**Kick-off: wearable gait trainer for rehabilitation clinics**

Clinics and university gait labs want to give patients with weak legs more guided steps than two therapists can by hand. We will build a lower limb exoskeleton with powered hips and knees and a stand to park it on. The patient balances with crutches or a walking frame. Volume is 100 a year.

**Wearer**
- Up to 100 kg
- Hip to knee 395 to 465 mm; knee to ankle 365 to 435 mm
- Hip breadth 370 to 410 mm; waist 800 to 980 mm
- Foot in a light indoor shoe up to 265 mm

**Performance**
- Each hip and knee: 82 N m for short peaks, 30 N m continuous, 110 deg/s
- Hip 90 deg flexion and 15 deg extension; knee from straight to 90 deg. No fault may drive a joint past the body's own range.
- The toes must not drag in swing.
- 1.5 hours at 150 W average from a 29.6 V battery, to suit our charger (GX12 two-pin plug). Our hand control has an M8 four-pole plug.

**Safety**
- On loss of power the legs hold. Staff can free them without power or tools.
- A therapist walking behind can reach the stop. One failed contact or switch must not keep the drives live (IEC 60601-1).

**Handling**
- At most 23 kg worn, so that two people can lift it; 50 kg with the stand
- Passes a 700 mm doorway. Parked, it stands under 1,800 mm, on a base within a 450 mm circle.
- Indoor use. Leg pads are changed between patients.

**Cost:** 9,000 euros ex works.

We assemble, wire and test in house. Local suppliers offer casting, sewing, machining, moulding, forging, sheet work, printing, extrusion, plating and circuit boards, and we buy catalogue drive parts.

## Design

**What a limp leg and a buckling knee ask**

1. **Hip in swing.** The leg of a 100 kg patient weighs about 16 kg, with its centre 0.4 m below the hip. At 30 deg it asks 16 × 9.81 × 0.4 × 0.5 = 31 N m. The machine's own leg, about 4.5 kg with its centre 0.5 m down, adds 11 N m. That exceeds the continuous rating for part of each step only.
2. **Knee in stance.** On one leg with the knee bent 20 deg, patient and machine above the knee weigh about 110 kg and act some 75 mm behind it: 81 N m, less what the crutches take. The brief asks the same peak of the hip.
3. **Forefoot.** I take 1,160 N, 1.18 times body weight, 125 mm ahead of the ankle: 145 N m.

**Torque in a drum beside the joint**

4. **Drive on the axis.** A ball screw on a 50 mm crank keeps a lever of only 32 mm at ±50 deg, so 82 N m means 2.6 kN. Its 77 mm stroke also takes the part of the thigh that must change length. A flat motor and a strain wave reducer in a 90 mm drum leave the limb free.
5. **Ratio 100.** The motor's 0.5 N m × 100 × 0.7 gives 35 N m, and 2,200 rpm gives 132 deg/s. At 13 A instead of 5.5 A the motor could reach 83 N m; the reducer's limit is 82. A ratio of 50 would need twice the motor torque for speed that nobody asked for.
6. **One drive, four times.** The cost target decides this: 400 alike a year, and one spare to stock.
7. **The torque path.**
   - Eight M3 screws at 2.5 kN hold the flexspline on a 12 mm radius. Bare steel at a friction of 0.15 would grip 36 N m. A diamond-coated shim at 0.5 gives 120 N m.
   - Seven M4 at 4.6 kN and a friction of 0.2, on 16 mm, hold the link with 103 N m, backed by a 5 mm dowel.
   - At the arm's lap, two 6 mm dowels 32 mm apart take the 82 N m as 2.6 kN each, or 91 MPa in shear.
   - If the cuffs give no help, the forefoot case tilts the hip's 40 x 65 crossed roller bearing with 1,160 N × 121 mm = 140 N m. With the direct load that makes 1.16 + 2 × 140 / 52 = 6.5 kN, against a rating of 10.6 kN.
8. **Stepping inward.** Each link leaves from the drum's inner face, so the leg steps in 43 mm at the knee. Straight machined links then follow the body's taper.

**Holding still, and stopping in time**

9. **Brake on the rotor.** A brake at the output would have to hold the full torque. On the rotor, a sprung pin drops between four teeth within 0.9 deg of joint travel. The toothed star slips at about 0.9 N m, or 90 N m at the joint. A finger lever on each drum draws the pin back.
10. **Hard stops.** A hardened 6 mm pin runs in an arc groove of the link. Polyurethane buffers end it at 100 deg flexion and 20 deg extension at the hip, and at 100 deg and straight at the knee. Limits in software alone would fail with the controller. Buffers alone would give way: a fault's full 82 N m squeezes one by 2.2 kN / 850 N/mm = 2.6 mm, so the joint would go about 4 deg past its end, at the knee into overextension, and further if it arrives at speed. So the groove's own end catches the pin after 3 deg, which the buffer needs to take the rotor's 1.6 J at full speed. The metal is 1.4 mm thick there and bears 2.2 kN on 6 x 1.4 mm, or 260 MPa.
11. **Two cut-offs in series.** Each contact of the stop button opens its own switch, and another of its own in the brakes' supply. If only one contact dropped the brakes and it failed, the drives would go dead but the legs wouldn't be held. The button sits on the rear of the back module.

**One machine for many bodies**

12. **Telescopic links.** Fixed links would need 12 lengths each for thigh and shank to cover 110 mm in 10 mm steps. A 26 x 13 mm bar slides in each upper link and is locked by two M5 screws. At full length 59 mm still overlap. The thigh's bar is the worst placed. It carries the knee's 82 N m fore and aft (56 MPa) and, if the cuffs give no help, 1,160 N × 114 mm = 132 N m sideways on 580 mm³ (230 MPa). Together that is about 290 MPa, where 6061 would yield, so the links are 7075.
13. **Pelvis and cuffs.** Slides in a 50 x 30 tube set the hips 354 to 434 mm apart in 20 mm steps. Sheet shells pass the torque to the limbs. Their foam pads hold by peel-off tape.
14. **Sprung ankle.** Two more drives would add about 1.5 kg at each foot and raise the cost of the drives by half. Instead, two opposed 6.3 N/mm springs act 30 mm behind the pivot: 12.6 × 30² = 11.3 N m/rad, or 0.2 N m a degree. Their nuts set the toes level. An 8 mm pin, 30 mm from the pivot, stops the ankle at 15 deg each way. It takes 4.8 kN: 48 MPa in double shear, but 2.4 kN × 8 mm / 50 mm³ = 380 MPa in bending, so it is hardened.
15. **Foot.** An 8 mm 7075 plate under a moulded overshoe reaches outboard to the ankle fork. The overshoe is the same for both feet, so one mould serves.

**Leads and energy**

16. **Leads on the axis.** Loops outside would catch on crutches. The leads twist in a 6 mm bore through each hollow rotor and slide in a groove of the bars.
17. **Battery.** 29.6 V × 10 Ah = 296 Wh, against 225 Wh asked. Cells of 4 Ah instead of 5 would leave 5 % spare, which ageing soon takes. The main fuse of 40 A asks 20 A of each cell; the pack is bought for 50 A, or 25 A a cell. Braking energy that it can't take goes to a resistor on its own plate, held off the battery's plate by ceramic spacers.

**Parking it**

18. **Stand.** With the hip axis at 1,220 mm, the longest straight leg (485 + 455 + 82 mm) hangs 198 mm above the floor. A 400 mm disc of 20 mm steel weighs 19.7 kg and serves as ballast; four M8 anchors hold it to the floor. Spread legs would be lighter, but break the 450 mm circle.

**Making it at 100 a year**

- Drive housings, links and forks: milled 7075. Thick walls, pocket corners to suit a cutter, few set-ups.
- Hubs, shafts, carriers, shields and caps: turned, then drilled or milled where needed.
- Lids, clamp rings, foot plates and cuff shells: laser-cut sheet; only the shells and the battery clamp are formed.
- Back case, overshoe and buffers: moulded with draft. Cross holes are drilled afterwards, which keeps slides out of the moulds.
- Hand control's socket housing: printed.
- Pads, covers and straps: cut flat from foam, cloth and webbing.
- Bought: motors, reducers, bearings, solenoids, battery, buckles, ladder straps, connectors.

**Assembly and service**

1. Build the output hub with bearing and flexspline; fit it, the stop pin and the clamp ring to the housing.
2. Build the rotor with brake star and shield; fit it, then the cap with its stator. The cap's spring loads the head bearing while its bond sets.
3. Fit encoder and driver boards; screw on the links and press in the buffers.
4. Join foot, shank and thigh. Lay each lead before its cover goes on.
5. Bolt the stand down, put the beam on it, feed the harnesses outward, hang the legs and close the hips.
6. Fit the back module, then pads and straps. Zero the joints with straight legs.

A driver board comes out through its own lid, without loosening the joint.

**Check against the brief**

- Wearer of 100 kg: static stresses by calculation; a load test is to follow. Fatigue isn't shown: the thigh bar's 290 MPa may come and go at every step, which is ±145 MPa about a mean of 145. 7075 endures about ±160 MPa without a mean load, but only some ±120 with this one. Its life has to be worked out with the lock holes before release, and the bar thickened if need be.
- Leg lengths 375 to 485 and 345 to 455 mm; hips 354 to 434 mm: met.
- Waist from 756 mm closed, let out by about 330 mm: met on paper, to be tried on wearers.
- Shoe length: 294 mm inside: met.
- Torque 35 N m continuous: met by calculation. Heating over a session is to be tested. The 82 N m peak has no margin: the 83 N m rest on an assumed 70 % efficiency, so a drive must be measured, and given more than 13 A if it falls short. Speed: 132 deg/s at 29.6 V, but with cells at 3 V only 132 × 24 / 29.6 = 107, which misses the 110. A faster winding or an earlier cut-off has to be chosen.
- Joint ranges in use, 100 and 20 deg at the hip and 0 to 100 at the knee: met. Under a fault, metal ends each joint 3 deg past its buffer's face, which sound hips and knees allow; stiffer ones need settable stops, which aren't drawn. The buffers' 850 N/mm is to be measured. Whether the reducer bears the blow if the drive pushes on into the metal is to be tested. So is the metal's 1.4 mm: at full speed the leg below the hip brings 0.5 × (16 × 0.4² + 4.5 × 0.5²) × 2.3² = 10 J, more than the buffer can take. So the fault limit stays open until thicker metal, or a device that slows the leg first, is worked out and drawn.
- Toe clearance: the path of the shoe's tip with the toes level is to be worked out, then tested.
- 1.5 hours at 150 W: met, with 32 % spare when new. The pack is replaced once 15 % of the capacity is lost: until then at least 29.6 V × 10 Ah × 0.85 = 252 Wh remain, 12 % over the 225 asked.
- Charger and hand control plugs, GX12 two-pin and M8 four-pole: met.
- Hold without power, hand release: provided for walking, with 90 N m against 81 at the knee; slip torque is to be tested. It lies a tenth above the reducer's peak.
- Stop: within the therapist's reach, 280 mm above the hips, with two separate cut-offs, and either contact also drops the brakes; IEC 60601-1 is to be tested.
- Mass: about 20 kg worn and 42 to 44 kg with the stand, estimated; to be weighed.
- Doorway: 610 mm over the caps at the widest hips: met.
- Parked height 1,606 mm with the belt at its highest; base 400 mm: met.
- Leg pads: met, by peel-off tape. Indoor use: met; it isn't rainproof.
- Cost: not costed; parts and work must be summed against the 9,000 euros before release. The repeated drive, passive ankles, shared overshoe and flat-cut parts serve it.

On a loose base the parked machine would tip at about 44 × 9.81 × 0.174 / 1.5 = 50 N, pushed at 1.5 m; anyone who leans on it can do that. So the base is bolted to the floor before the machine hangs on it, which gives the stand a fixed place. I take a lean of 300 N at 1.5 m, or 450 N m:

- **Anchors.** Two pairs, 233 mm apart, are pulled by at most 450 / (2 × 0.233) = 970 N each. M8 anchors bear that in sound concrete, which each clinic must confirm. They come in the box and aren't drawn, with a 2 mm washer for each that goes under the base and keeps the clamping off the rubber feet.
- **Pole.** Above the collar the lean makes 432 N m, and the machine's overhang adds some 30. On the 2,130 mm³ of a 30 x 5 tube that is 217 MPa, where S355 yields at 355. A 3 mm wall of stainless steel would bend at about 200 N.

Whether the cradle's hook holds the beam against such a push from the side is to be tested.

One more weak spot remains to be settled. The drives can't raise a passive 100 kg patient from a chair: with the machine, about 104 kg lie above the knees, and 104 × 9.81 × 0.25 = 255 N m, against 164 from both knees. Without power the brakes' 2 × 90 = 180 N m wouldn't hold that pose either. We must ask the buyer whether a hoist or staff will take the weight; if not, drives and brakes have to grow.

design.py (build123d, millimetres) builds the pieces and their assembly, and ends with product, the parts list, where each made piece names the folder of its shop programs. Its other words: bodies: what moves as one, the first standing still; joins: how the copies of a body hold; joints: a tree, each at 0 in the pose drawn; flexible: thin and springy; stops: copies that meet at the end of a range; loops: pins that close a linkage; couples: gears, screws, belts and cables; springs: their two ends; cables: drawn only; order: each copy with the way it comes from, and how far; show: about six seconds of the product at work; bends: pressed aside as the other moves; limbs: a latch, tab or flap that bends as part of its piece; yearly: how many are made in a year; spec: the ratings, loads, sizes and flows of such a product; drives: what moves each axis; tools: tool points with their payload. Part 1 of 5:

FILE: design.py
"""Lower limb rehabilitation exoskeleton on its stand: driven hips and knees, sprung ankles, telescopic links.

Sizes and pieces are told in the wearer's frame, BODY: x to the left, y to the rear, z up. The assembly faces +x.
Handed pieces are drawn for the left leg and mirrored.
"""
import math
from collections import defaultdict
from functools import cache

from build123d import *


# ---- Skeleton and pose
HIP_Z = 1220  # hip axis above the floor, on the stand
HIP_X = 189  # inner face of the thigh link from the middle
THIGH, THIGH_RANGE = 405, (375, 485)
SHANK, SHANK_RANGE = 385, (345, 455)
HIP_RANGE, KNEE_RANGE, ANKLE_SWING = (-20, 100), (0, 100), 15  # flexion counts positive
POSE = {"right": (5.3, 12, 9), "left": (6.5, 15, 10)}  # hip flexion, knee flexion, toes down
SIDES = {"right": -1, "left": 1}

# ---- ISO metric threads: pitch, clearance hole
PITCH = {2: 0.4, 2.5: 0.45, 3: 0.5, 4: 0.7, 5: 0.8, 6: 1, 8: 1.25}
CLEAR = {2: 2.4, 2.5: 2.9, 3: 3.4, 4: 4.5, 5: 5.5, 6: 6.6, 8: 9}
CAP_HEAD = {2: 3.8, 2.5: 4.5, 3: 5.5, 4: 7, 5: 8.5, 6: 10}  # ISO 4762
SUNK_HEAD = 2.24  # ISO 10642 head, in thread diameters
LEAD, EDGE, DRAFT = 0.5, 1, 1  # lead-in of seats and spigots; bevel of outer edges; degrees on mouldings
PIN_FIT, RING_FIT = 0.03, 0.01  # reamed holes under or over a pin; seats over a bearing's bore
CLAMP_GAP = 0.2  # left beside a clamped bearing ring, which may be made 0.1 narrow

# ---- Drive, alike at hips and knees. z runs outward from the link's inner face, x along the housing's arm.
DRUM_R, NOSE_R, BODY_Z, SPLIT_Z, CAP_Z = 45, 42, 16, 48, 81
CAP_BEVEL = 8
ARM_W, ARM_L, ARM_IN, ARM_Z, ARM_CORNER = 48, 144, 25, 43, 6
BLEND = 7  # where an arm or link leaves its drum
LAP_X, LAP_SCREWS = 77.5, [(x, y) for x in (112, 134) for y in (-16, 16)]
LAP_DOWELS, LAP_DOWEL, LAP_DOWEL_SET = [(123, -16), (123, 16)], (6, 18), 8  # they carry the torque across the lap
ROLLER_D, ROLLER_OD, ROLLER_B, ROLLER_Z = 40, 65, 10, 9  # crossed roller bearing
ROLLER_TOP, ROLLER_LAND = ROLLER_Z + ROLLER_B, 47
RING_T, RING_BORE, RING_SCREW_R, RING_SCREWS = 3, 56, 37.2, 8
STOP_PIN_D, STOP_PIN_L, STOP_PIN_Z, STOP_GROOVE_W = 6, 20, 0.4, 6.4
BUFFER_W, BUFFER_FIT, BUFFER_ARC, BUFFER_GIVE = 10, 0.2, (9, 15), 3  # degrees from the pin to the centres of its round ends, and degrees that a hit squeezes it before the pin meets metal
BUFFER_T, BUFFER_FLOOR = 3.5, 4  # it lies on a floor left in the link's web, with room to bulge under the cover
HUB_Z, HUB_SCREW_R, HUB_HOLES = 7, 16, 8
TUBE_OD, TUBE_BORE = 8, 6  # the leads cross the joint on its axis, through the hollow rotor
HUB_SCREW_SEAT, HUB_DOWEL_D = (7.5, 4.2), 5
SPLINE_OD, SPLINE_W, SPLINE_PCD, SPLINE_SCREWS = 70, 7.5, 62, 12  # strain wave cup set, size 20
FLEX_PD, FLEX_BOSS, FLEX_BORE, FLEX_PCD, FLEX_SCREWS, FLEX_FLOOR = 50.8, 32, 16, 24, 8, 4.3
FLEX_Z, FLEX_L, FLEX_ROOM, FLEX_WASHER_T, FLEX_SHIM_T = 22, 21.3, 54, 2, 0.2
SPLINE_Z = FLEX_Z + FLEX_L
WAVE_L, WAVE_BORE, RATIO = 7.2, 14, 100
WAVE_TOP, SPLINE_TOP = SPLINE_Z + WAVE_L, SPLINE_Z + SPLINE_W
SHIELD_T, SHIELD_BOSS, SHIELD_BORE = 1.5, 27, 20.5  # wall between the reducer's grease and the motor
SPIGOT_D, SPIGOT_Z, O_CORD = 73, 51.8, 1  # centres the cap, and carries its O-ring
STATOR_OD, STATOR_ID, STACK, WINDING, WINDING_RIM, STATOR_Z = 60, 43, 10, 4.5, 1.8, 61.5  # frameless motor 60 x 10
ROTOR_OD, ROTOR_BORE, ROTOR_L, ROTOR_Z, ROTOR_SEAT = 41.8, 33, 14, 60, 5
CARRIER_BORE, CARRIER_FLANGE, CARRIER_Z = 16.8, 42, 52.8
STAR_BORE, STAR_ROOT, STAR_TIP, STAR_TOOTH, STAR_TEETH, STAR_T, STAR_Z = 35, 44, 54, 6, 4, 1.5, 53.8  # pin brake
STAR_SPRING, STAR_CLIP = (42, 2.3, 35.5), (38.4, 1, 34)  # outside, height and bore of the wave spring and of its spiral ring
SOLENOID, SOLENOID_NOSE, BRAKE_PIN_D, BRAKE_STROKE, BRAKE_Z = (12, 20), (6, 8), 3, 3, 54.5
BRAKE_COLLAR, RELEASE_X = (10, 1.5), 69  # the dropped plunger's collar lies under the axis of the hand release
RELEASE_D, RELEASE_HEAD, RELEASE_LEVER = 6, (7.5, 6), (3, 16)  # it stands in the step of the cap's arm
CRANK_D, CRANK_THROW, PAST_CENTRE = 2.5, 1.7, 12  # its crank pin, and the degrees beyond dead centre at which the lever stops
RELEASE_RING, RELEASE_CLIP = 4, (4, 9, 0.7)  # bore of its O-ring; DIN 6799
CAP_STEP_Z, CAP_ROOF_Z, CAP_ROOM, CAP_BOSS, CAP_PAD, CAP_PAD_Z = 58, 78.5, 57.6, 29, 40.4, 75
CAP_SCREW_R, CAP_SCREW_Z, LEAD_HOLE_X, LEAD_HOLE_D = 40, 25, 24.6, 8
ROTOR_BEARING, TAIL_BEARING_Z, HEAD_BEARING_Z = (15, 24, 5), SPLINE_TOP + SHIELD_T, 66  # 6802-2RS
PRELOAD_SPRING = (23.8, 1.5, 20)  # outside, fitted height, bore
SHAFT_Z, SHAFT_BORE = (40, 75.6), 8.8
OUTPUT_MAGNET, MAGNET_TOP = (13, 1.5, 8.05), 77.5  # ring on the tube's end
CODE_DISC, CODE_Z, CODE_TRACK_R = (24, 2, 14), 74, 9.8  # the rotor is read by light, so that no second field reaches the output's sensor
KEY, KEY_DEPTH, KEY_Z = (3, 6), 1.8, SPLINE_Z + WAVE_L / 2  # DIN 6885 A
CLIP_GROOVE, SHAFT_CLIP = (12, 1.35), (23, 1.3)  # DIN 6799
ENCODER_D, ENCODER_FRONT, ENCODER_BORE, ENCODER_Z, BOARD_T = 25, 17.5, 7, 79, 1.6
ENCODER_HOLES, ENCODER_PLUG = [(14.3, -8.6), (14.3, 8.6)], (7, 7)
POCKET_X, POCKET_W, POCKET_Z, POCKET_R = (45.6, 106), 38, 39, 4.2  # room for the driver board
DRIVER_X, DRIVER_W, DRIVER_PAD_T = (46.6, 105), 36.4, 1
DRIVER_Z = POCKET_Z - DRIVER_PAD_T - BOARD_T  # the side of its parts
DRIVER_SCREWS = [(50.5, -14.5), (50.5, 14.5), (101, -14.5), (101, 14.5)]
DRIVER_PLUGS = {"supply": (99.5, 0), "bus": (93.4, 14.8), "motor": (60, 0), "hall": (59.5, 14.8), "sole": (68.5, 14.8), "encoders": (59.3, -14.8), "brake": (67.3, -14.8)}
TERMINALS, TERMINAL_PITCH = {"supply": 2, "motor": 3}, 3.5  # poles of the screw terminals, 17.5 A and 1.5 mm2 each
TERMINAL_MOUTH, TERMINAL_Z, TERMINAL_RELIEF = 4.5, DRIVER_Z - 3.5, (8.4, 2.5)  # where a core goes in; width and depth of the room over their pins
DRIVER_NOTCH = (52.5, 20)  # the leads from the cap come up through it
WINDOW, WIRE_SLOT = (42, 55, 20), (96, 141, 18)  # ways of the leads and their plugs to the driver board
KNEE_PLUG, KNEE_PLUG_X = (25, 10, 8.5), 123
LID_T, LID_SCREWS = 1.5, [(x, y) for x in (62, 98) for y in (-21.5, 21.5)]
SIDE_HOLE_D, ARM_VENTS, ARM_VENT_DEPTH = 3, [(x, 36) for x in (61, 83, 123)], 6  # in the arm's flanks
RIB_R, RIB_W, RIB_L, RIB_H, RIB_BEVEL = 15, 41, 77, 5, 2  # raised arm on the cap
RIB_STEP_X, RIB_STEP_Z, RIB_SCREWS = 65, CAP_Z - 2, [(32, -10.5), (32, 10.5)]
RIB_WAY, RIB_ROOF = 13, 1.7
PLATE_Z = 56  # outer face of the plate that laps the arm

# ---- Links. x runs down the link from the joint above, y to the rear, z outward.
DISC_T, SKIRT_R, WEB_T, COVER_T = 15.4, 43, 5.4, 2
LINK_W, LINK_L, LINK_T, LINK_BEVEL, LINK_CORNER, PAD_X = 40, 224, 21.5, 6, 6.5, 47
BULGE = {"thigh": (33, 100, 124), "shank": (27, 90, 125)}  # rear edge: how far out, to where, and where it has run in
BAR_W, BAR_T, BAR_PLAY, CHANNEL_X = 26, 13, 0.1, 50
WAY_W, WAY_DEPTH, STRIP_W, STRIP_T = 6.4, 3.2, 10, 1  # groove of the leads, and the strip that closes it; the bar keeps 580 mm3 against sideways bending
SLACK_W, THIGH_SLACK, SHANK_SLACK, SLACK_LID_RIM = 21, (95, 138, 4.5), (-109, -50), 2  # rooms for the leads' slack, in the slides' stout ends
ANKLE_PLUG, ANKLE_PLUG_X = (12, 5.5, 3.2), -38  # in the open groove below the shank's room
WIRE_ROOM, WIRE_GROOVE = 22, (6, 3)
SEAT_X, SEAT_PITCH, SEAT_D, SEAT_DEPTH, LOCK_FROM_TIP = 75, 10, 9, 3.6, 20
LOCK_SPAN, LOCK_HOLE, LOCK_L, LOCK_HEAD = 20, 5.1, 12, 3.5  # two M5 in close holes lock each link
SLIDE_PIN, SLIDE_PIN_Y, SLIDE_PIN_OUT, SLIDE_GROOVE = (3, 8), 8, 2.2, (4.4, 2.5)  # they end the slide's travel
TICK = (1, 7, 0.3)  # the length is read where the upper half ends
COVER_SCREWS = [(0, -29), (0, 29), (210, -16.5), (210, 16.5)]
CUFF_SCREWS = [(x, y) for x in (92, 184) for y in (-16.5, 16.5)]
KNEE_X = HIP_X - ARM_Z  # each joint steps the leg inward
BLOCK_L, BLOCK_W, BLOCK_Z, BLOCK_BEVEL = 113, 35, -7, 1.5  # lower end of the shank, from the ankle up
BLOCK_GROOVES, BLOCK_GROOVE = (-92, -72, -34), (30, 3, 0.6)  # slanted, in its outer face
BLOCK_HOLES = [(-93, 1), (-70, 1)]  # in its front face
SHANK_GROOVE = [(100, 11), (120, -11)]  # ends of one more, across the upper shank

# ---- Ankle and foot. The foot's origin is the ankle pivot.
ANKLE_Z, TONGUE_T, TONGUE_TOP, ANKLE_PIN_D, BUSH = 3, 16, 15, 12, (14, 9, 20, 1)
ANKLE_X = KNEE_X + ANKLE_Z
TONGUE_END = [(31, -24, 8), (39.5, -7, 20), (38.5, 9.5, 8), (4, 13, 20), (-TONGUE_TOP, 13, 4.2)]  # between the fork's cheeks
ANKLE_STOP_D, ANKLE_STOP_ARM, ANKLE_STOP_LEAN = 8, 30, 12  # 145 N m from the wearer on the forefoot are 4.8 kN on this pin
FORK_W, FORK_GAP, FORK_R, FORK_FLOOR, FORK_BASE = 30, 18.2, 13, 42, (-24, 14)
FORK_TOE, FORK_TOE_W, FORK_TOE_H = -72, 16, (9, 22)  # the base runs on beside the instep's buckle and backs the foot plate; heights at its tip and root
EYE_AT, EYE_D, EYE_W, ROD_D, ROD_L, LUG_R = (29, 39), 14, 7, 6, 110, 6  # high enough for the rod's end to stay above the sole
SWIVEL_AT, SWIVEL_D, SWIVEL_FLATS, SWIVEL_SEAT, EAR_R = (31, -18), 16, 5, 20, 11.5
ANKLE_SPRINGS = {"Toe": dict(outer=17.5, wire=2, active_coils=7, free_length=50, fitted_length=36.5),  # 6.3 N/mm, lifts the toes
                 "Heel": dict(outer=17.5, wire=2, active_coils=7, free_length=47.5, fitted_length=36)}  # 6.3 N/mm
SPRING_WASHER, THIN_NUT_H, SHOULDER = (18, 1.6, 6.4), 3, (8, 6)  # ISO 7093; ISO 4035; shoulder and thread of the rod's pivot
FOOT_X, SOLE_Z, TREAD_T, FOOT_PLATE_T, SHOE_T = 82, -82, 4, 8, 3.5
SHOE_Z = SOLE_Z + TREAD_T + FOOT_PLATE_T
SOLE = [(44, 84, 42), (47, -10, 250), (58, -116, 200), (51, -216, 46)]  # half outline from the heel, with corner radii; it takes a foot of 290
SOLE_NOTCH_D, SOLE_NOTCHES = 10, [(-56.5, -160), (56.5, -160)]
RIM_Z, HEEL_Z, TOE_Z, SHOE_WALL = -44, -8, -26, 3
SOLE_LEAD_D, SOLE_LEAD_AT = 7, (26, SHOE_Z + SHOE_T + 4)  # the ankle plug passes
STRAP_NUT, STRAP_WASHER = (5, 3.5, 10, 1.5), (12, 1, 4.3)  # barrel and flange of the nuts inside the shoe's wall; ISO 7093
FORK_SCREWS = [(0, y) for y in (-27, -11, 5)]
WING, WING_NOTCH = (-125, 62), 8  # where the plate's wing runs into the sole's edge; room beside the spring rod
PLATE_WINDOWS = [(-38, 38, -200, -144), (-42, 12, -92, -52), (-36, 12, -42, 14), (-30, 28, 46, 72)]  # the plate stays whole from the fork to the ball of the foot
SHOE_SCREWS = [(-26, 28), (26, 28), (-40, -108), (40, -108)]
SENSOR_Y, SENSOR_D, SENSOR_T, INSOLE_T = (30, -125), 25, 0.5, 4
FOOT_STRAPS = {"Instep": (-39, 20, 53, 80, 60), "Forefoot": (-100, 0, 58.5, 64, 36), "Toe": (-160, -26, 56.5, 56, 34)}  # y, lean, half span, rise, arch radius
FOOT_STRAP_W, FOOT_STRAP_T, STRAP_ANCHOR_Z, INSTEP_PAD = 22, 2.5, -57, (52, 8)
RATCHET, RATCHET_BASE, PAWL_AT = (30, 50, 13), 3, 23.5
LADDER_PITCH, LADDER_GAP, LADDER_TEETH = 4, (2.2, 1, 16), range(-5, 12)  # gaps: along, deep and across; counted from the pawl

# ---- Cuffs: centre from the link's cover, strap, then spans down the limb of pad, flap and shell, and the strap's free end
# Empty, they are pulled in to an oval. Flap and strap let the thigh's out from 450 to 680 round, the shank's from 345 to 450.
CUFFS = {"Thigh": dict(r=77, strap=138, pad=(49, 207, 88, 192, 150), flap=(96, 188), shell=(50, 205, 68, 198), buckle=32, tail=255),
         "Shank": dict(r=60, strap=120, pad=(49, 215, 58, 152, 104), flap=(62, 150), shell=(50, 214, 57, 166), buckle=52, tail=125)}
PAD_T, SHELL_T, FLAP_T, BINDING_T, BINDING_W, WEBBING_T, STRAP_W = 8, 4, 4, 1, 8, 1.5, 25
CUFF_FLAT, CUFF_LEVEL = 22, 52  # half the flat at the link, and half the tall part
SPACER_END, SPACER_RAIL, STRAP_GROOVE, CUFF_TAPE_W = 10, 11, (26, 2), 50
SHELL_SWEEP, FLAP_FROM = {"Thigh": 54, "Shank": 75}, {"Thigh": 19, "Shank": 60}  # degrees from the flat; the shells' wings clear the largest limb
BUCKLES = {25: (31, 8, 49, 31, 3.5, 3.2, 6), 38: (43.5, 8.5, 63, 41, 4, 4, 7.5)}  # width, height, length, socket, slot, bar, mouth

# ---- Pelvis and back module
BEAM_L, BEAM_H, BEAM_D, BEAM_WALL, BEAM_Y = 372, 50, 30, 3, 166
BEAM_FRONT, BEAM_REAR = BEAM_Y - BEAM_D / 2, BEAM_Y + BEAM_D / 2
FLANGE_X, FLANGE_T, FLANGE_Y, TONGUE_L = HIP_X + ARM_IN, 17.5, 106.5, 108
WIDTH_X, WIDTH_PITCH, WIDTH_STEPS = 175, 10, range(-3, 2)  # the hips can be set 354 to 434 apart
TONGUE_WAY, FLANGE_WAY = (17, 20), (16, 11)  # wide and deep; the harness's leg end passes with its half of the knee plug
POST_X, POST_W, POST_D, POST_TOP, POST_SCREW_Z = 126, 18, 18, 1372, 15
HEAD_X, HEAD_D, HEAD_Z, HEAD_SCREW_Z = (97, 144), 30, (1314, 1368), 1353
POST_PITCH, POST_STEPS, BELT_DROP = 16, 3, 8  # with the head's two holes the belt is set 8 lower, or 8 or 24 higher
POST_STOP_Z = HEAD_Z[0] - BELT_DROP - CAP_HEAD[4] / 2  # the head comes down on this screw while the belt still clears the beam
BRACKET_T, BRACKET_END = 5, 139
BRACKET_BACK = BEAM_REAR - BRACKET_T
BRACKET_SCREWS = [(103, 1327), (103, 1355)]
BACK_Y, BACK_T, BACK_W, BACK_Z = BRACKET_BACK + BRACKET_T, 5, 124, (1262, 1558)
BACK_SCREWS = [(x, z) for x in (-49, 49) for z in (1326, 1356)]
BELT_SCREWS, BELT_CLAMP_T = [(x, 1341) for x in (-24, 24)], 4
CASE_Y, CASE_T, CASE_R, WELL_D, WELL_FLOOR, STOP_HOLE = BACK_Y + BACK_T, 2.5, 10, 8, 3.2, 16.2
CASE_REAR, CASE_TOP_REAR, CASE_KNEE_Z = 289, 266, 1375
CASE_SCREWS = [(x, z) for x in (-47, 47) for z in (1277, 1543)]
HARNESS_X, HARNESS_D, PENDANT_LEAD_X, PENDANT_LEAD_D, CABLE_GRIP = 33, 6, -25, 2.5, 0.2
GROMMET, GROMMET_X = (20, 15, 25, 2), 65  # hole, bore, flange and its thickness
BATTERY, BATTERY_Z, BATTERY_PAD_T = (76, 46, 175), 1286, 2
CLAMP_T, CLAMP_Z, CLAMP_W, CLAMP_SCREW_X = 1.5, (1330, 1444), 114, 51
MAIN_BOARD, MAIN_Z, MAIN_HOLES, STANDOFF_L = (104, 136), 1387, (52, 100), 8
MAIN_PLUGS = {"battery": (0, -61), "right": (40, -61), "left": (-40, -61), "switch": (46, 8), "pendant": (46, 22), "stop": (0, 62),  # as seen from the rear
              "charger": (-46, 8), "lamp": (-46, 20), "resistor": (-42, 62), "thermistor": (46, 32)}
RESISTOR, RESISTOR_FOOT, RESISTOR_HOLES, RESISTOR_Z = (50, 14, 16), (29, 2), [(-19.85, -10.7), (19.85, 10.7)], 1522  # takes what the motors feed back
HOT_PLATE, HOT_PLATE_T, HOT_SPACER = (76, 1484, 1540), 3, (8, 8, 3.2)  # its own plate, off the battery's on steatite spacers
THERMOSTAT, THERMOSTAT_EARS, THERMOSTAT_TABS, THERMOSTAT_Z = (15, 11), (32, 24, 0.7), (4.5, 20), 1496  # in series with it
STOP_Z, SWITCH_AT, CHARGE_AT, LAMP_AT = 1500, (-22, 1304), (24, 1304), (3, 1304)  # on the rear, where the therapist stands
BACK_PAD = (118, 1582, 38, 14)  # width, top, corner radius, thickness
CUSHION = (78, 1424, 1552, 10, 10)
PELVIS_PAD = (180, 1190, 1396, 25)  # width, bottom, top, thickness; it holds the sacrum 124 behind the hips' axis
BELT_FLAT, BELT_R, BELT_T, BELT_STRAP_Z = 43, 98, 10, 1355  # radius to the middle of its thickness
CLOTH_T = 2  # cover of belt and back pad
BELT_Y = BRACKET_BACK - BELT_R - BELT_T / 2
BELT_REAR, BELT_SIDE, BELT_FRONT = (1254, 1400), (1274, 1412), (1320, 1432)
BELT_PANEL_FROM, BELT_BUCKLE_AT = 48, 38  # degrees round the belt's side, from the front flat and from the side
PANEL_T, PANEL_SEAM_X, BELT_TAPE_T, BELT_TAPE_Z = 3, 33, 1, (1377, 1415)
BELT_TAIL_TO, BELT_TONGUE_TO, BELT_TONGUE_Z = 90, 136, (1335, 1402)  # degrees round the left side; they let the belt out by 330
FRONT_STRAP_X, FRONT_STRAP_Y, FRONT_STRAP_END, FRONT_STRAP_SLANT, FRONT_STRAP_SEWN, FRONT_STRAP_TAIL = 36, -94, 930, 2, 32, 155
REAR_STRAPS, REAR_STRAP_Z = {"Rear strap": (28, 10, 352), "Rear strap tail": (-2, 12, 282)}, 1262  # where they are sewn to the pelvis pad, slant and length
POD_X, POD_H, POD_WALL, POD_FLOOR = (104, 160), 13, 2, 5.4

# ---- Stand
BASE_D, BASE_T, BASE_Y, FEET_T, FEET_R, ANCHOR_R = 400, 20, 85, 2, 188, 165
POLE_D, POLE_WALL, POLE_Y, POLE_TOP = 30, 5, 192, 1185
COLLAR_D, COLLAR_H, COLLAR_SCREW_R, COLLAR_SET_Z = 54, 40, 21, (12, 30)
CRADLE_W, CRADLE_Y, CRADLE_Z, CRADLE_JAW = 44, (143, 215), (1140, 1232), 14

# ---- Electrics
BATTERY_VOLTS, PEAK_AMPS, BRAKE_OHMS = 29.6, 13, 350  # peak of one drive, coil of one brake
CORE_D = 1.5  # fine-stranded 1 mm2 in ETFE; the twisted signal leads are as thick

LOW, HIGH = (Align.CENTER, Align.CENTER, Align.MIN), (Align.CENTER, Align.CENTER, Align.MAX)


# ================================================================ Ways of drawing
def sin(degrees):
    return math.sin(math.radians(degrees))


def cos(degrees):
    return math.cos(math.radians(degrees))


def around(radius, count, start=0):
    return [(radius * cos(start + k * 360 / count), radius * sin(start + k * 360 / count)) for k in range(count)]


def outline(*corners):
    """A face from corners (x, y) or (x, y, radius)."""
    points, runs = [Vector(c[0], c[1]) for c in corners], []
    for k, corner in enumerate(corners):
        p, radius = points[k], corner[2] if len(corner) > 2 else 0
        a, b = (points[k - 1] - p).normalized(), (points[(k + 1) % len(points)] - p).normalized()
        half = a.get_angle(b) / 2
        back = radius * cos(half) / sin(half)
        runs.append((p + a * back, p + (a + b).normalized() * (radius / sin(half) - radius), p + b * back) if radius else (p,))
    edges = []
    for run, following in zip(runs, runs[1:] + runs[:1]):
        edges += [Edge.make_three_point_arc(*run)] if len(run) > 1 else []
        edges += [Edge.make_line(run[-1], following[0])] if (run[-1] - following[0]).length > 1e-6 else []
    face = Face(Wire(edges))
    return face if face.normal_at().Z > 0 else -face


def oblong(x0, x1, y0, y1, radius=0):
    return outline((x0, y0, radius), (x1, y0, radius), (x1, y1, radius), (x0, y1, radius))


def disc(diameter, x=0, y=0):
    return Face(Wire.make_circle(diameter / 2, Plane((x, y, 0))))


def drum_and_arm(radius, arm):
    """A disc with an arm, blended where they meet."""
    with BuildSketch(mode=Mode.PRIVATE) as plan:
        Circle(radius)
        add(arm)
        fillet([v for v in plan.vertices() if abs(math.hypot(v.X, v.Y) - radius) < 1e-3 and v.X > 0 and abs(v.Y) > 1], BLEND)
    return plan.sketch.face()


def slab(face, z0, z1, mode=Mode.ADD, plane=Plane.XY):
    extrude(plane.offset(z0).location * face, amount=z1 - z0, dir=plane.z_dir, mode=mode)


def pocket(face, z0, z1, plane=Plane.XY):
    slab(face, z0, z1, Mode.SUBTRACT, plane)


def turned(profile, mode=Mode.ADD):
    """Revolves corners (diameter, z) about z."""
    revolve(Plane.XZ.location * outline(*[(d / 2, z) for d, z in profile]), Axis.Z, mode=mode)


def mouths(points, level, way, plane=Plane.XY):
    """Places at points of a plane's level, whose z looks out of the work: along the plane's z (way 1) or against it."""
    return [plane.location * Location((x, y, level), (0 if way > 0 else 180, 0, 0)) for x, y in points]


def drill(places, diameter, depth):
    with Locations(*places):
        Cylinder(diameter / 2, depth, align=HIGH, mode=Mode.SUBTRACT)


def tap(places, size, depth, blind=True):
    drill(places, size, depth)
    if blind:
        drill(places, round(size - PITCH[size], 2), depth + 3 * PITCH[size])


def countersink(places, size, depth):
    drill(places, CLEAR[size], depth)
    with Locations(*places):
        Cone(CLEAR[size] / 2, SUNK_HEAD * size / 2, (SUNK_HEAD * size - CLEAR[size]) / 2, align=HIGH, mode=Mode.SUBTRACT)


def handed(part, side):
    return part if side == "left" else part.mirror(Plane.XZ)


FRONT = Plane((0, 0, 0), x_dir=(1, 0, 0), z_dir=(0, -1, 0))  # x and z as seen from the front; its levels are -y
SIDE = Plane.YZ  # y and z; its levels are x


class Course:
    """The middle line of a bent strip in the xy plane: straights (length) and arcs (radius, degrees to the left)."""

    def __init__(self, start, heading, *legs):
        self.start, self.heading = Vector(*start), heading
        self.legs = [(leg[0] * math.radians(abs(leg[1])), *leg) if isinstance(leg, tuple) else (leg, 0, 0) for leg in legs]
        self.length = sum(leg[0] for leg in self.legs)

    def at(self, s, left=0, z=0):
        p, heading = self.start, self.heading
        for k, (length, radius, turn) in enumerate(self.legs):
            run = s if k == len(self.legs) - 1 else min(s, length)
            swing, r = turn * run / length, math.copysign(radius, turn)
            p += Vector(sin(heading + swing) - sin(heading), cos(heading) - cos(heading + swing)) * r if turn else Vector(cos(heading), sin(heading)) * run
            heading, s = heading + swing, s - run
            if s <= 0:
                break
        return p + Vector(-sin(heading) * left, cos(heading) * left, z)

    def plan(self, thickness):
        edges, s, t = [], 0, thickness / 2
        for length, _, turn in self.legs:
            for left in (-t, t):
                a, m, b = (self.at(s + length * f, left) for f in (0, 0.5, 1))
                edges.append(Edge.make_three_point_arc(a, m, b) if turn else Edge.make_line(a, b))
            s += length
        return Face(Wire.combine(edges + [Edge.make_line(self.at(e, -t), self.at(e, t)) for e in (0, s)])[0])

    def wall(self, wire, thickness):
        """The cut edge that a wire of the flat pattern (length, z) makes in the bent strip."""
        faces = []
        for edge in wire.edges():
            count = max(4, int(edge.length / 4))
            flat = [edge.position_at(k / count) for k in range(count + 1)]
            rails = [Edge.make_spline([self.at(p.X, left, p.Y) for p in flat], parameters=list(range(count + 1))) for left in (-thickness, thickness)]
            faces.append(Face.make_surface_from_curves(*rails))
        return Shell(faces)


class Strip:
    """Sheet of one thickness along a course: between two heights, or cut to a flat pattern."""

    def __init__(self, course, thickness, pattern):
        self.course, self.thickness = course, thickness
        self.plain = isinstance(pattern, tuple)
        self.pattern = oblong(0, course.length, *pattern) if self.plain else pattern

    def solid(self):
        box, spare = self.pattern.bounding_box(), 0 if self.plain else 2
        blank = Solid.extrude(self.course.plan(self.thickness).moved(Pos(0, 0, box.min.Y - spare)), (0, 0, box.size.Y + 2 * spare))
        if self.plain:
            return blank
        area = 0
        for wire in [self.pattern.outer_wire(), *self.pattern.inner_wires()]:
            area = abs(area - Face(wire).area)
            blank = min(blank.split(self.course.wall(wire, self.thickness), keep=Keep.ALL), key=lambda p: abs(p.volume - area * self.thickness))
        return blank


def bent(strip):
    with BuildPart() as piece:
        add(strip.solid())
    return piece.part


def border(pattern, width=BINDING_W):
    return Face(pattern.outer_wire(), [pattern.outer_wire().offset_2d(-width)])


def bound_edge(pattern, width=BINDING_W):
    """Tape round a pattern; its ends meet at the pattern's far end."""
    size = pattern.bounding_box()
    end = pattern.edges().sort_by(Axis.X)[-1].center().Y
    return (border(pattern, width) - oblong(size.max.X - 2 * width, size.max.X + 1, end - 1, end + 1)).face()


# ================================================================ Drive
RING_HOLES = around(RING_SCREW_R, RING_SCREWS, 180 / RING_SCREWS)
CAP_HOLES = around(CAP_SCREW_R, 4, 45)
SPLINE_HOLES = around(SPLINE_PCD / 2, SPLINE_SCREWS, 180 / SPLINE_SCREWS)
FLEX_HOLES = around(FLEX_PCD / 2, FLEX_SCREWS, 180 / FLEX_SCREWS)
HUB_DOWEL, *HUB_SCREWS = around(HUB_SCREW_R, HUB_HOLES)
NOSE_Z = ROLLER_Z + CLAMP_GAP


def arm_end(x0, corner=0, x1=ARM_L, end=ARM_CORNER):
    return outline((x0, -ARM_W / 2, corner), (x1, -ARM_W / 2, end), (x1, ARM_W / 2, end), (x0, ARM_W / 2, corner))


def terminal_reliefs():
    r = TERMINAL_RELIEF[0] / 2
    spans = [(DRIVER_PLUGS[name][0], r + (poles - 1) * TERMINAL_PITCH / 2) for name, poles in TERMINALS.items()]
    return [oblong(x - r, x + r, -half, half, r) for x, half in spans]


def make_drive_housing():
    with BuildPart() as housing:
        slab(drum_and_arm(DRUM_R, arm_end(0)), ARM_IN, ARM_Z)
        slab(disc(2 * DRUM_R), BODY_Z, SPLIT_Z)
        slab(disc(2 * NOSE_R), NOSE_Z, BODY_Z)
        slab(disc(SPIGOT_D), SPLIT_Z, SPIGOT_Z)
        turned([(0, NOSE_Z), (ROLLER_OD + 2 * LEAD, NOSE_Z), (ROLLER_OD, NOSE_Z + LEAD), (ROLLER_OD, ROLLER_TOP), (FLEX_ROOM, ROLLER_TOP), (FLEX_ROOM, SPLINE_Z),
                (SPLINE_OD, SPLINE_Z), (SPLINE_OD, SPIGOT_Z - LEAD), (SPLINE_OD + 2 * LEAD, SPIGOT_Z), (0, SPIGOT_Z)], Mode.SUBTRACT)
        pocket(oblong(*POCKET_X, -POCKET_W / 2, POCKET_W / 2, POCKET_R), ARM_IN, POCKET_Z)
        for relief in terminal_reliefs():
            pocket(relief, POCKET_Z, POCKET_Z + TERMINAL_RELIEF[1])
        x0, x1, width = WIRE_SLOT
        pocket(oblong(x0, x1, -width / 2, width / 2, POCKET_R), ARM_IN, POCKET_Z)
        pocket(oblong(POCKET_X[1] + 4, x1, -width / 2, width / 2, POCKET_R), POCKET_Z, ARM_Z)
        x0, x1, width = WINDOW
        pocket(oblong(x0, x1, -width / 2, width / 2, 3.2), ARM_IN + 1, SPLIT_Z)
        tap(mouths(DRIVER_SCREWS, POCKET_Z, -1), 3, ARM_Z - POCKET_Z, blind=False)
        tap(mouths(RING_HOLES, NOSE_Z, -1), 3, 8)
        tap(mouths(SPLINE_HOLES, SPLINE_Z, 1), 3, 8)
        tap(mouths(LID_SCREWS, ARM_IN, -1), 2.5, 6)
        drill(mouths([(RING_SCREW_R, 0)], NOSE_Z, -1), STOP_PIN_D - PIN_FIT, STOP_PIN_Z + STOP_PIN_L - NOSE_Z)
        drill(mouths(CAP_HOLES, NOSE_Z, -1), 6, CAP_SCREW_Z - NOSE_Z)
        drill(mouths(CAP_HOLES, SPLIT_Z, 1), CLEAR[3], SPLIT_Z - CAP_SCREW_Z)
        drill(mouths(LAP_SCREWS, ARM_Z, 1), CLEAR[5], ARM_Z - ARM_IN)
        drill(mouths(LAP_DOWELS, ARM_Z, 1), LAP_DOWEL[0] + PIN_FIT, ARM_Z - ARM_IN)
        for flank in (-1, 1):
            drill(mouths(ARM_VENTS, flank * ARM_W / 2, flank, FRONT), SIDE_HOLE_D, ARM_VENT_DEPTH)
    return housing.part


STATOR_SEAT, SPIGOT_SEAT, O_SEAT, CAP_BORE = STATOR_OD + 0.05, SPIGOT_D + 0.08, SPIGOT_D + 1.6 * O_CORD, 19.5
BEARING_SEAT = ROTOR_BEARING[1] + 0.02  # both bearings are bonded in; the head bearing slides under its spring until the bond has set
BOSS_Z, HEAD_BEARING_TOP, TAIL_BEARING_TOP = HEAD_BEARING_Z - LEAD, HEAD_BEARING_Z + ROTOR_BEARING[2], TAIL_BEARING_Z + ROTOR_BEARING[2]
CAP_LIP_Z, O_SEAT_Z = HEAD_BEARING_TOP + PRELOAD_SPRING[1], SPLIT_Z + 1.4 * O_CORD
CAP_OUTSIDE = [(2 * DRUM_R - 2 * LEAD, SPLIT_Z), (2 * DRUM_R, SPLIT_Z + LEAD), (2 * DRUM_R, CAP_Z - CAP_BEVEL), (2 * (DRUM_R - CAP_BEVEL), CAP_Z)]
CAP_INSIDE = [(O_SEAT + 0.6, SPLIT_Z), (O_SEAT, SPLIT_Z + 0.3), (O_SEAT, O_SEAT_Z), (SPIGOT_SEAT, O_SEAT_Z), (SPIGOT_SEAT, CAP_STEP_Z), (STATOR_SEAT + 2 * LEAD, CAP_STEP_Z), (STATOR_SEAT, CAP_STEP_Z + LEAD),
              (STATOR_SEAT, BOSS_Z), (BEARING_SEAT + 2 * LEAD, BOSS_Z), (BEARING_SEAT, HEAD_BEARING_Z), (BEARING_SEAT, CAP_LIP_Z), (CAP_BORE, CAP_LIP_Z)]
CAP_RECESS = [(CODE_DISC[0] + 1, CAP_Z), (CODE_DISC[0] + 1, CAP_LIP_Z + 1), (CAP_BORE, CAP_LIP_Z + 1)]


def encoder_plan(spare=0):
    r = ENCODER_D / 2 + spare
    return outline((-r, -r, r), (ENCODER_FRONT + spare, -r, 4.7 + spare), (ENCODER_FRONT + spare, r, 4.7 + spare), (-r, r, r))


def turned_cap():
    with BuildPart() as cap:
        turned(CAP_OUTSIDE + CAP_RECESS + CAP_INSIDE[::-1])
    return cap.part


def make_motor_cap():
    with BuildPart() as cap:
        add(turned_cap())
        pocket(disc(CAP_ROOM) - disc(CAP_PAD), CAP_PAD_Z, CAP_ROOF_Z)
        pocket(disc(CAP_ROOM) - disc(CAP_BOSS), BOSS_Z, CAP_PAD_Z)
        pocket(disc(STATOR_SEAT) - disc(CAP_BOSS), BOSS_Z, STATOR_Z + STACK)
        pocket(encoder_plan(0.5), ENCODER_Z, CAP_Z)
        tap(mouths(CAP_HOLES, SPLIT_Z, -1), 3, 8)
        tap(mouths(RIB_SCREWS, CAP_Z, 1), 3, 6)
        tap(mouths(ENCODER_HOLES, ENCODER_Z, 1), 2, ENCODER_Z - CAP_PAD_Z, blind=False)
        tap(mouths([(0, BRAKE_Z)], DRUM_R, 1, SIDE), SOLENOID_NOSE[0], DRUM_R - SPIGOT_D / 2 + 1, blind=False)
        drill(mouths([(LEAD_HOLE_X, 0)], CAP_Z, 1), LEAD_HOLE_D, CAP_Z - CAP_ROOF_Z)
    return cap.part


def rib_plan(length, corner):
    """Tapers from the nose round the drum's axis to the arm's width."""
    slope = (RIB_W / 2 - RIB_R) / RIB_L
    half = lambda x: RIB_R * math.hypot(1, slope) + slope * x
    return outline((-RIB_R, -half(-RIB_R), RIB_R), (length, -half(length), corner), (length, half(length), corner), (-RIB_R, half(-RIB_R), RIB_R))


RELEASE_WALL = RIB_STEP_Z - CAP_Z + CAP_BEVEL


def make_cap_arm():
    """Covers the encoders, the brake's solenoid, and the leads on their way from the axis to the driver board."""
    top = CAP_Z + RIB_H
    with BuildPart() as arm:
        slab(rib_plan(RIB_STEP_X, 5), RIB_STEP_Z, top)
        chamfer(arm.edges().group_by(Axis.Z)[-1], RIB_BEVEL)
        slab(rib_plan(RIB_L, 3), ARM_Z, RIB_STEP_Z)
        turned([(0, ARM_Z), (2 * DRUM_R + 1.2, ARM_Z), (2 * DRUM_R + 1.2, CAP_Z - CAP_BEVEL), (2 * DRUM_R + 0.4, CAP_Z - CAP_BEVEL), (2 * (DRUM_R - CAP_BEVEL) + 0.4, CAP_Z), (0, CAP_Z)], Mode.SUBTRACT)
        pocket(oblong(0, RIB_STEP_X - 5, -RIB_WAY / 2, RIB_WAY / 2, 5.2), ARM_Z, top - RIB_ROOF)
        pocket(encoder_plan(0.5), CAP_Z, top - RIB_ROOF)
        pocket(oblong(DRUM_R - 10, RIB_L - 3, -16, 16, 5.2), ARM_Z, CAP_Z - CAP_BEVEL)
        drill(mouths([(RELEASE_X, 0)], RIB_STEP_Z, 1), RELEASE_D, RELEASE_WALL)
        countersink(mouths(RIB_SCREWS, top, 1), 3, RIB_H)
    return arm.part


CRANK_ROOT, CRANK_TIP = (BRAKE_Z + d / 2 + LEAD - RIB_STEP_Z for d in (BRAKE_COLLAR[0], BRAKE_PIN_D))
RELEASE_SHANK = [(RELEASE_D - 0.06, CRANK_TIP), (RELEASE_D - 0.06, 0), (RELEASE_HEAD[0], 0)]
RELEASE_CROWN = [(RELEASE_HEAD[0] - 2 * LEAD, RELEASE_HEAD[1]), (RELEASE_HEAD[0], RELEASE_HEAD[1] - LEAD)]
RELEASE_GROOVES = {"O-ring": (RELEASE_D - 1.6 * O_CORD, 1.4 * O_CORD, -RELEASE_WALL / 2), "clip": (RELEASE_CLIP[0], 0.8, -RELEASE_WALL - 0.5)}  # diameter, width, middle


def turned_release():
    with BuildPart() as blank:
        turned([(0, CRANK_TIP), *RELEASE_SHANK, *RELEASE_CROWN[::-1], (0, RELEASE_HEAD[1])])
        for groove, width, z in RELEASE_GROOVES.values():
            pocket(disc(RELEASE_D) - disc(groove), z - width / 2, z + width / 2)
    return blank.part


def make_release_crank():
    """Frees the brake without power or tools: a finger swings its lever over, the crank pin draws the plunger back by its collar, and rests past centre."""
    with BuildPart() as crank:
        add(turned_release())
        pocket(disc(2 * RELEASE_D) - disc(CRANK_D, 0, CRANK_THROW), CRANK_TIP, CRANK_ROOT)
        drill(mouths([(0, RELEASE_HEAD[1] / 2)], RELEASE_HEAD[0] / 2, 1, SIDE), RELEASE_LEVER[0] - PIN_FIT, RELEASE_HEAD[0])
    return crank.part


def make_bearing_ring():
    """Clamps the crossed roller bearing's outer ring, and steadies the stop pin."""
    with BuildPart() as ring:
        slab(disc(2 * NOSE_R), ROLLER_Z - RING_T, ROLLER_Z)
        pocket(disc(RING_BORE), ROLLER_Z - RING_T, ROLLER_Z)
        countersink(mouths(RING_HOLES, ROLLER_Z - RING_T, -1), 3, RING_T)
        drill(mouths(CAP_HOLES, ROLLER_Z, 1), 6, RING_T)
        drill(mouths([(RING_SCREW_R, 0)], ROLLER_Z, 1), STOP_PIN_D + PIN_FIT, RING_T)
    return ring.part


HUB_SEAT, HUB_FACE = ROLLER_D + RING_FIT, FLEX_Z - FLEX_SHIM_T
HUB_OUTSIDE = [(HUB_SEAT - 2 * LEAD, HUB_Z), (HUB_SEAT, HUB_Z + LEAD), (HUB_SEAT, ROLLER_TOP), (ROLLER_LAND, ROLLER_TOP), (ROLLER_LAND, FLEX_Z - 1), (FLEX_BOSS, FLEX_Z - 1),
               (FLEX_BOSS, HUB_FACE), (FLEX_BORE - 0.02, HUB_FACE), (FLEX_BORE - 0.02, FLEX_Z + 2.7), (FLEX_BORE - 0.62, FLEX_Z + 3)]
HUB_BORE = TUBE_OD + 0.05


def make_output_hub():
    with BuildPart() as hub:
        turned([*HUB_OUTSIDE, (HUB_BORE, HUB_OUTSIDE[-1][1]), (HUB_BORE, HUB_Z)])
        tap(mouths(FLEX_HOLES, HUB_FACE, 1), 3, 7)
        tap(mouths(HUB_SCREWS, HUB_Z, -1), 4, 8.5)
        drill(mouths([HUB_DOWEL], HUB_Z, -1), HUB_DOWEL_D - PIN_FIT, 6.5)
    return hub.part


def make_flexspline_washer(thick=FLEX_WASHER_T):
    with BuildPart() as washer:
        slab(disc(FLEX_BOSS), 0, thick)
        pocket(disc(FLEX_BORE), 0, thick)
        drill(mouths(FLEX_HOLES, 0, -1), CLEAR[3], thick)
    return washer.part


def make_friction_shim():
    """Bought. Its grip lets the flexspline's eight screws carry the peak torque."""
    return make_flexspline_washer(FLEX_SHIM_T)


def make_cable_tube():
    """Turns with the output: it keeps the leads off the rotor, and brings the output's magnet up to the encoder board."""
    with BuildPart() as tube:
        slab(disc(TUBE_OD), HUB_Z, MAGNET_TOP)
        pocket(disc(TUBE_BORE), HUB_Z, MAGNET_TOP)
    return tube.part


SHIELD_OUTSIDE = [(SHIELD_BOSS, TAIL_BEARING_TOP), (SHIELD_BOSS, TAIL_BEARING_Z), (SPLINE_OD - 0.02, TAIL_BEARING_Z), (SPLINE_OD - 0.02, SPLINE_TOP)]
SHIELD_SEAT = [(BEARING_SEAT + 0.6, TAIL_BEARING_TOP), (BEARING_SEAT, TAIL_BEARING_TOP - 0.3), (BEARING_SEAT, TAIL_BEARING_Z), (SHIELD_BORE, TAIL_BEARING_Z)]
SHIELD_RELIEF = [(FLEX_ROOM, SPLINE_TOP), (FLEX_ROOM - 0.8, SPLINE_TOP + 0.4), (SHIELD_BORE, SPLINE_TOP + 0.4)]


def make_bearing_shield():
    """Closes the reducer; the lips of its sealed bearing keep the grease from brake and motor."""
    with BuildPart() as shield:
        turned(SHIELD_OUTSIDE + SHIELD_RELIEF + SHIELD_SEAT[::-1])
        drill(mouths(SPLINE_HOLES, TAIL_BEARING_Z, 1), CLEAR[3], SHIELD_T)
    return shield.part


JOURNAL, WEB_Z = ROTOR_BEARING[0] + RING_FIT, TAIL_BEARING_TOP + 1
SHAFT_TAIL = [(WAVE_BORE - 1.02, SHAFT_Z[0]), (WAVE_BORE - 0.02, SHAFT_Z[0] + LEAD), (WAVE_BORE - 0.02, WAVE_TOP), (JOURNAL - 0.3, WAVE_TOP), (JOURNAL, WAVE_TOP + LEAD), (JOURNAL, TAIL_BEARING_TOP), (CARRIER_BORE + 1, TAIL_BEARING_TOP)]
SHAFT_HEAD = [(CODE_DISC[2] - 0.65, SHAFT_Z[1]), (CODE_DISC[2] - 0.05, SHAFT_Z[1] - 0.3), (CODE_DISC[2] - 0.05, CODE_Z), (JOURNAL - 0.3, CODE_Z), (JOURNAL, CODE_Z - LEAD), (JOURNAL, HEAD_BEARING_Z),
              (CARRIER_BORE - 0.3, HEAD_BEARING_Z), (CARRIER_BORE + PIN_FIT, HEAD_BEARING_Z - LEAD), (CARRIER_BORE + PIN_FIT, WEB_Z), (CARRIER_BORE + 1, WEB_Z)]
KEY_PLANE = Plane((0, 0, KEY_Z), x_dir=(0, 0, 1), z_dir=(0, 1, 0))


def make_rotor_shaft():
    with BuildPart() as shaft:
        turned([(SHAFT_BORE, SHAFT_Z[0]), *SHAFT_TAIL, *SHAFT_HEAD[::-1], (SHAFT_BORE, SHAFT_Z[1])])
        groove, width = CLIP_GROOVE
        turned([(groove, SPLINE_Z - width), (JOURNAL, SPLINE_Z - width), (JOURNAL, SPLINE_Z), (groove, SPLINE_Z)], Mode.SUBTRACT)
        pocket(oblong(-KEY[1] / 2, KEY[1] / 2, -KEY[0] / 2, KEY[0] / 2, KEY[0] / 2), WAVE_BORE / 2 - KEY_DEPTH, WAVE_BORE / 2, KEY_PLANE)
    return shaft.part


CARRIER_TOP, STAR_CLIP_Z = ROTOR_Z + ROTOR_SEAT, STAR_Z + STAR_T + STAR_SPRING[1]

CARRIER_OUTSIDE = [(ROTOR_BORE - 1.03, CARRIER_TOP), (ROTOR_BORE - 0.03, CARRIER_TOP - LEAD), (ROTOR_BORE - 0.03, ROTOR_Z), (STAR_BORE - 0.2, ROTOR_Z), (STAR_BORE - 0.2, STAR_Z), (CARRIER_FLANGE, STAR_Z), (CARRIER_FLANGE, CARRIER_Z)]
CARRIER_HOLLOW = [(SHIELD_BOSS + 1.6, CARRIER_Z), (SHIELD_BOSS + 1.6, WEB_Z), (CARRIER_BORE + 0.6, WEB_Z), (CARRIER_BORE, WEB_Z + 0.3)]


def make_rotor_carrier():
    """Carries the motor's rotor, and on its flange the brake's star."""
    _, width, groove = STAR_CLIP
    with BuildPart() as carrier:
        turned([*CARRIER_OUTSIDE, *CARRIER_HOLLOW, (CARRIER_BORE, CARRIER_TOP)])
        pocket(disc(STAR_BORE) - disc(groove), STAR_CLIP_Z - 0.1, STAR_CLIP_Z + width)
    return carrier.part


def make_brake_star():
    """Without current the solenoid's spring drops a pin between its teeth. Gripped by 100 N, it slips at 0.9 N m, which holds 90 N m at the joint and spares the reducer."""
    with BuildPart() as star:
        with BuildSketch():
            Circle(STAR_ROOT / 2)
            with PolarLocations(STAR_ROOT / 2, STAR_TEETH, 180 / STAR_TEETH):
                RectangleRounded(STAR_TIP - STAR_ROOT, STAR_TOOTH, 1)
            Circle(STAR_BORE / 2, mode=Mode.SUBTRACT)
        extrude(amount=STAR_T)
    return star.part


def make_arm_lid(plan, heads=()):
    """Comes off by its own four screws, so that the driver board can be changed while the lap stays tight."""
    with BuildPart() as lid:
        slab(plan, ARM_IN - LID_T, ARM_IN)
        pocket(disc(2 * DRUM_R + 0.6), ARM_IN - LID_T, ARM_IN)
        drill(mouths(LID_SCREWS, ARM_IN, 1), CLEAR[2.5], LID_T)
        if heads:
            drill(mouths(heads, ARM_IN, 1), 10.2, LID_T)
    return lid.part


def make_hip_lid():
    return make_arm_lid(arm_end(0, x1=FLANGE_Y - 0.4, end=1))


def make_knee_lid():
    return make_arm_lid(arm_end(0), LAP_SCREWS)


def make_hip_plate():
    """Closes the outside of the hip's arm; the four screws to the pelvis lie in its recess."""
    with BuildPart() as plate:
        slab(arm_end(LAP_X, 3), ARM_Z, PLATE_Z)
        chamfer(plate.edges().group_by(Axis.Z)[-1], EDGE)
        pocket(oblong(LAP_SCREWS[0][0] - 6, LAP_SCREWS[-1][0] + 6, -21, 21, 5), PLATE_Z - 4, PLATE_Z)
        pocket(oblong(LAP_X + 3, LAP_SCREWS[0][0] - 9, -20, 20, 5), ARM_Z, PLATE_Z - 3)
        drill(mouths(LAP_SCREWS, PLATE_Z - 4, 1), CLEAR[5], PLATE_Z - 4 - ARM_Z)
    return plate.part


def driver_plan():
    with BuildSketch(mode=Mode.PRIVATE) as plan:
        x0, x1, (notch, width), w = *DRIVER_X, DRIVER_NOTCH, DRIVER_W / 2
        add(outline((x0, -w, 3.5), (x1, -w, 3.5), (x1, w, 3.5), (x0, w, 3.5), (x0, width / 2, 1), (notch, width / 2, 1.5), (notch, -width / 2, 1.5), (x0, -width / 2, 1)))
    return plan.sketch.face()


def make_driver_board():
    with BuildPart() as board:
        slab(driver_plan(), 0, BOARD_T)
        drill(mouths(DRIVER_SCREWS, 0, -1), 3.2, BOARD_T)
    return board.part


def make_thermal_pad():
    with BuildPart() as pad:
        slab(driver_plan(), 0, DRIVER_PAD_T)
        for relief in terminal_reliefs():
            pocket(relief, 0, DRIVER_PAD_T)
        drill(mouths(DRIVER_SCREWS, 0, -1), CLEAR[3], DRIVER_PAD_T)
    return pad.part


def make_encoder_board():
    with BuildPart() as board:
        slab(encoder_plan(), 0, BOARD_T)
        pocket(disc(ENCODER_BORE), 0, BOARD_T)
        drill(mouths(ENCODER_HOLES, 0, -1), 2.2, BOARD_T)
    return board.part


# ================================================================ Links
LINK_TRAVEL = THIGH_RANGE[1] - THIGH_RANGE[0]
SEATS = [(SEAT_X + k * SEAT_PITCH, 0) for k in range((LINK_TRAVEL + LOCK_SPAN) // SEAT_PITCH + 1)]
# Where the stop pin meets its buffers, at the ends of each joint's range.
STOP_ARCS = {"thigh": (90 + HIP_RANGE[0], 90 + HIP_RANGE[1]), "shank": (180 - KNEE_RANGE[1], 180 - KNEE_RANGE[0])}


def stop_slot(start, end, width):
    with BuildSketch(mode=Mode.PRIVATE) as slot:
        SlotArc(Edge.make_circle(RING_SCREW_R, start_angle=start, end_angle=end), width)
    return slot.sketch.face()


def make_stop_buffer():
    """Polyurethane of 70 Shore D, 850 N/mm: it takes the rotor's 1.6 J at full speed with 60 N m, less than the reducer's peak and the hub's grip."""
    with BuildPart() as buffer:
        extrude((stop_slot(*BUFFER_ARC, BUFFER_W + BUFFER_FIT) - disc(STOP_PIN_D, RING_SCREW_R)).face(), amount=BUFFER_T, taper=0.6 * DRAFT)
    return buffer.part


@cache
def link_plan(limb):
    out, to, end = BULGE[limb]
    w = LINK_W / 2
    return drum_and_arm(DRUM_R, outline((0, -w), (LINK_L, -w, LINK_CORNER), (LINK_L, w, LINK_CORNER), (end, w, 20), (to, out, 15), (62, out, 15), (30, w), (0, w)))


@cache
def upper_link(limb):
    """The output disc of a drive and the channel in which the lower half of the link slides."""
    w, (first, last) = LINK_W / 2, STOP_ARCS[limb]
    (near, far), floor = BUFFER_ARC, HUB_Z - CLAMP_GAP
    run = BUFFER_GIVE - math.degrees(((STOP_GROOVE_W - STOP_PIN_D) / 2 - PIN_FIT) / RING_SCREW_R)  # the groove's metal ends catch the pin behind the buffers' faces
    with BuildPart() as link:
        slab(oblong(PAD_X, LINK_L, -w, w, LINK_CORNER), 0, LINK_T)
        chamfer(link.edges().group_by(Axis.Z)[-1], LINK_BEVEL)
        slab(link_plan(limb), 0, DISC_T)
        turned([(0, floor), (HUB_SEAT + PIN_FIT, floor), (HUB_SEAT + PIN_FIT, ROLLER_Z), (ROLLER_LAND, ROLLER_Z), (ROLLER_LAND, WEB_T), (2 * SKIRT_R, WEB_T), (2 * SKIRT_R, DISC_T), (0, DISC_T)], Mode.SUBTRACT)
        pocket(stop_slot(first - run, last + run, STOP_GROOVE_W), 0, WEB_T)
        for arc in ((first - far, first - near), (last + near, last + far)):
            pocket(stop_slot(*arc, BUFFER_W), 0, BUFFER_FLOOR)
        half = BAR_W / 2 + BAR_PLAY / 2
        pocket(oblong(CHANNEL_X, LINK_L + 10, -half, half, 4.2), 0, BAR_T + BAR_PLAY / 2)
        width, depth = SLIDE_GROOVE
        for y in (-SLIDE_PIN_Y, SLIDE_PIN_Y):
            pocket(oblong(SEAT_X - SLIDE_PIN[0] / 2, SEAT_X + LINK_TRAVEL + SLIDE_PIN[0] / 2, y - width / 2, y + width / 2, width / 2), BAR_T, BAR_T + depth)
        pocket(oblong(0, CHANNEL_X + 10, -WIRE_GROOVE[0] / 2, WIRE_GROOVE[0] / 2), 0, WIRE_GROOVE[1])
        drill(mouths([(0, 0)], 0, -1), WIRE_ROOM, HUB_Z)
        drill(mouths(HUB_SCREWS, 0, -1), *HUB_SCREW_SEAT)
        drill(mouths(HUB_SCREWS, 0, -1), CLEAR[4], HUB_Z)
        drill(mouths([HUB_DOWEL], HUB_Z, 1), HUB_DOWEL_D + PIN_FIT, 4)
        drill(mouths(SEATS, LINK_T, 1), LOCK_HOLE, LINK_T - BAR_T)
        drill(mouths(SEATS, LINK_T, 1), SEAT_D, SEAT_DEPTH)
        if limb == "shank":
            with BuildSketch(Plane.XY.offset(LINK_T)):
                SlotCenterPoint((Vector(SHANK_GROOVE[0]) + SHANK_GROOVE[1]) / 2, SHANK_GROOVE[1], BLOCK_GROOVE[1])
            extrude(amount=-BLOCK_GROOVE[2], mode=Mode.SUBTRACT)
        tap(mouths(COVER_SCREWS[:2], 0, -1), 3, WEB_T, blind=False)
        tap(mouths(COVER_SCREWS[2:], 0, -1), 3, 6)
        tap(mouths(CUFF_SCREWS, 0, -1), 4, 9)
    return link.part


def make_upper_thigh_left():
    return upper_link("thigh")


def make_upper_thigh_right():
    return handed(upper_link("thigh"), "right")


def make_upper_shank_left():
    return upper_link("shank")


def make_upper_shank_right():
    return handed(upper_link("shank"), "right")


def make_link_cover():
    with BuildPart() as cover:
        slab(drum_and_arm(DRUM_R, oblong(0, LINK_L, -LINK_W / 2, LINK_W / 2, LINK_CORNER)), -COVER_T, 0)
        drill(mouths(COVER_SCREWS, 0, 1), CLEAR[3], COVER_T)
        for x, y in CUFF_SCREWS:
            inner, outer = (math.copysign(v, y) for v in (abs(y) - CLEAR[4] / 2, LINK_W))
            pocket(oblong(x - CLEAR[4] / 2, x + CLEAR[4] / 2, *sorted((inner, outer)), CLEAR[4] / 2), -COVER_T, 0)
    return cover.part


THIGH_LOCK, SHANK_LOCK = THIGH_RANGE[0] - SEAT_X, SHANK_RANGE[0] - SEAT_X  # upper lock screw from the joint below
THIGH_STRIP, SHANK_STRIP = (ARM_L + 1, THIGH_LOCK + LOCK_FROM_TIP), (-SHANK_LOCK - LOCK_FROM_TIP, -BLOCK_L - 1)


def lock_and_scale(shortest, up, top):
    """Holes for a slide's lock screws and stop pins, and its ticks. up: the way along x from the joint below to the slide's tip."""
    lock, (width, length, depth) = shortest - SEAT_X, TICK
    tap(mouths([(up * lock, 0), (up * (lock - LOCK_SPAN), 0)], top, 1), 5, BAR_T - WAY_DEPTH, blind=False)
    drill(mouths([(up * lock, y) for y in (-SLIDE_PIN_Y, SLIDE_PIN_Y)], top, 1), SLIDE_PIN[0] - PIN_FIT, SLIDE_PIN[1] - SLIDE_PIN_OUT)
    for x in range(shortest - LINK_L, shortest - LINK_L + LINK_TRAVEL + 1, SEAT_PITCH):
        pocket(oblong(up * x - width / 2, up * x + width / 2, -length / 2, length / 2, width / 2), top - depth, top)
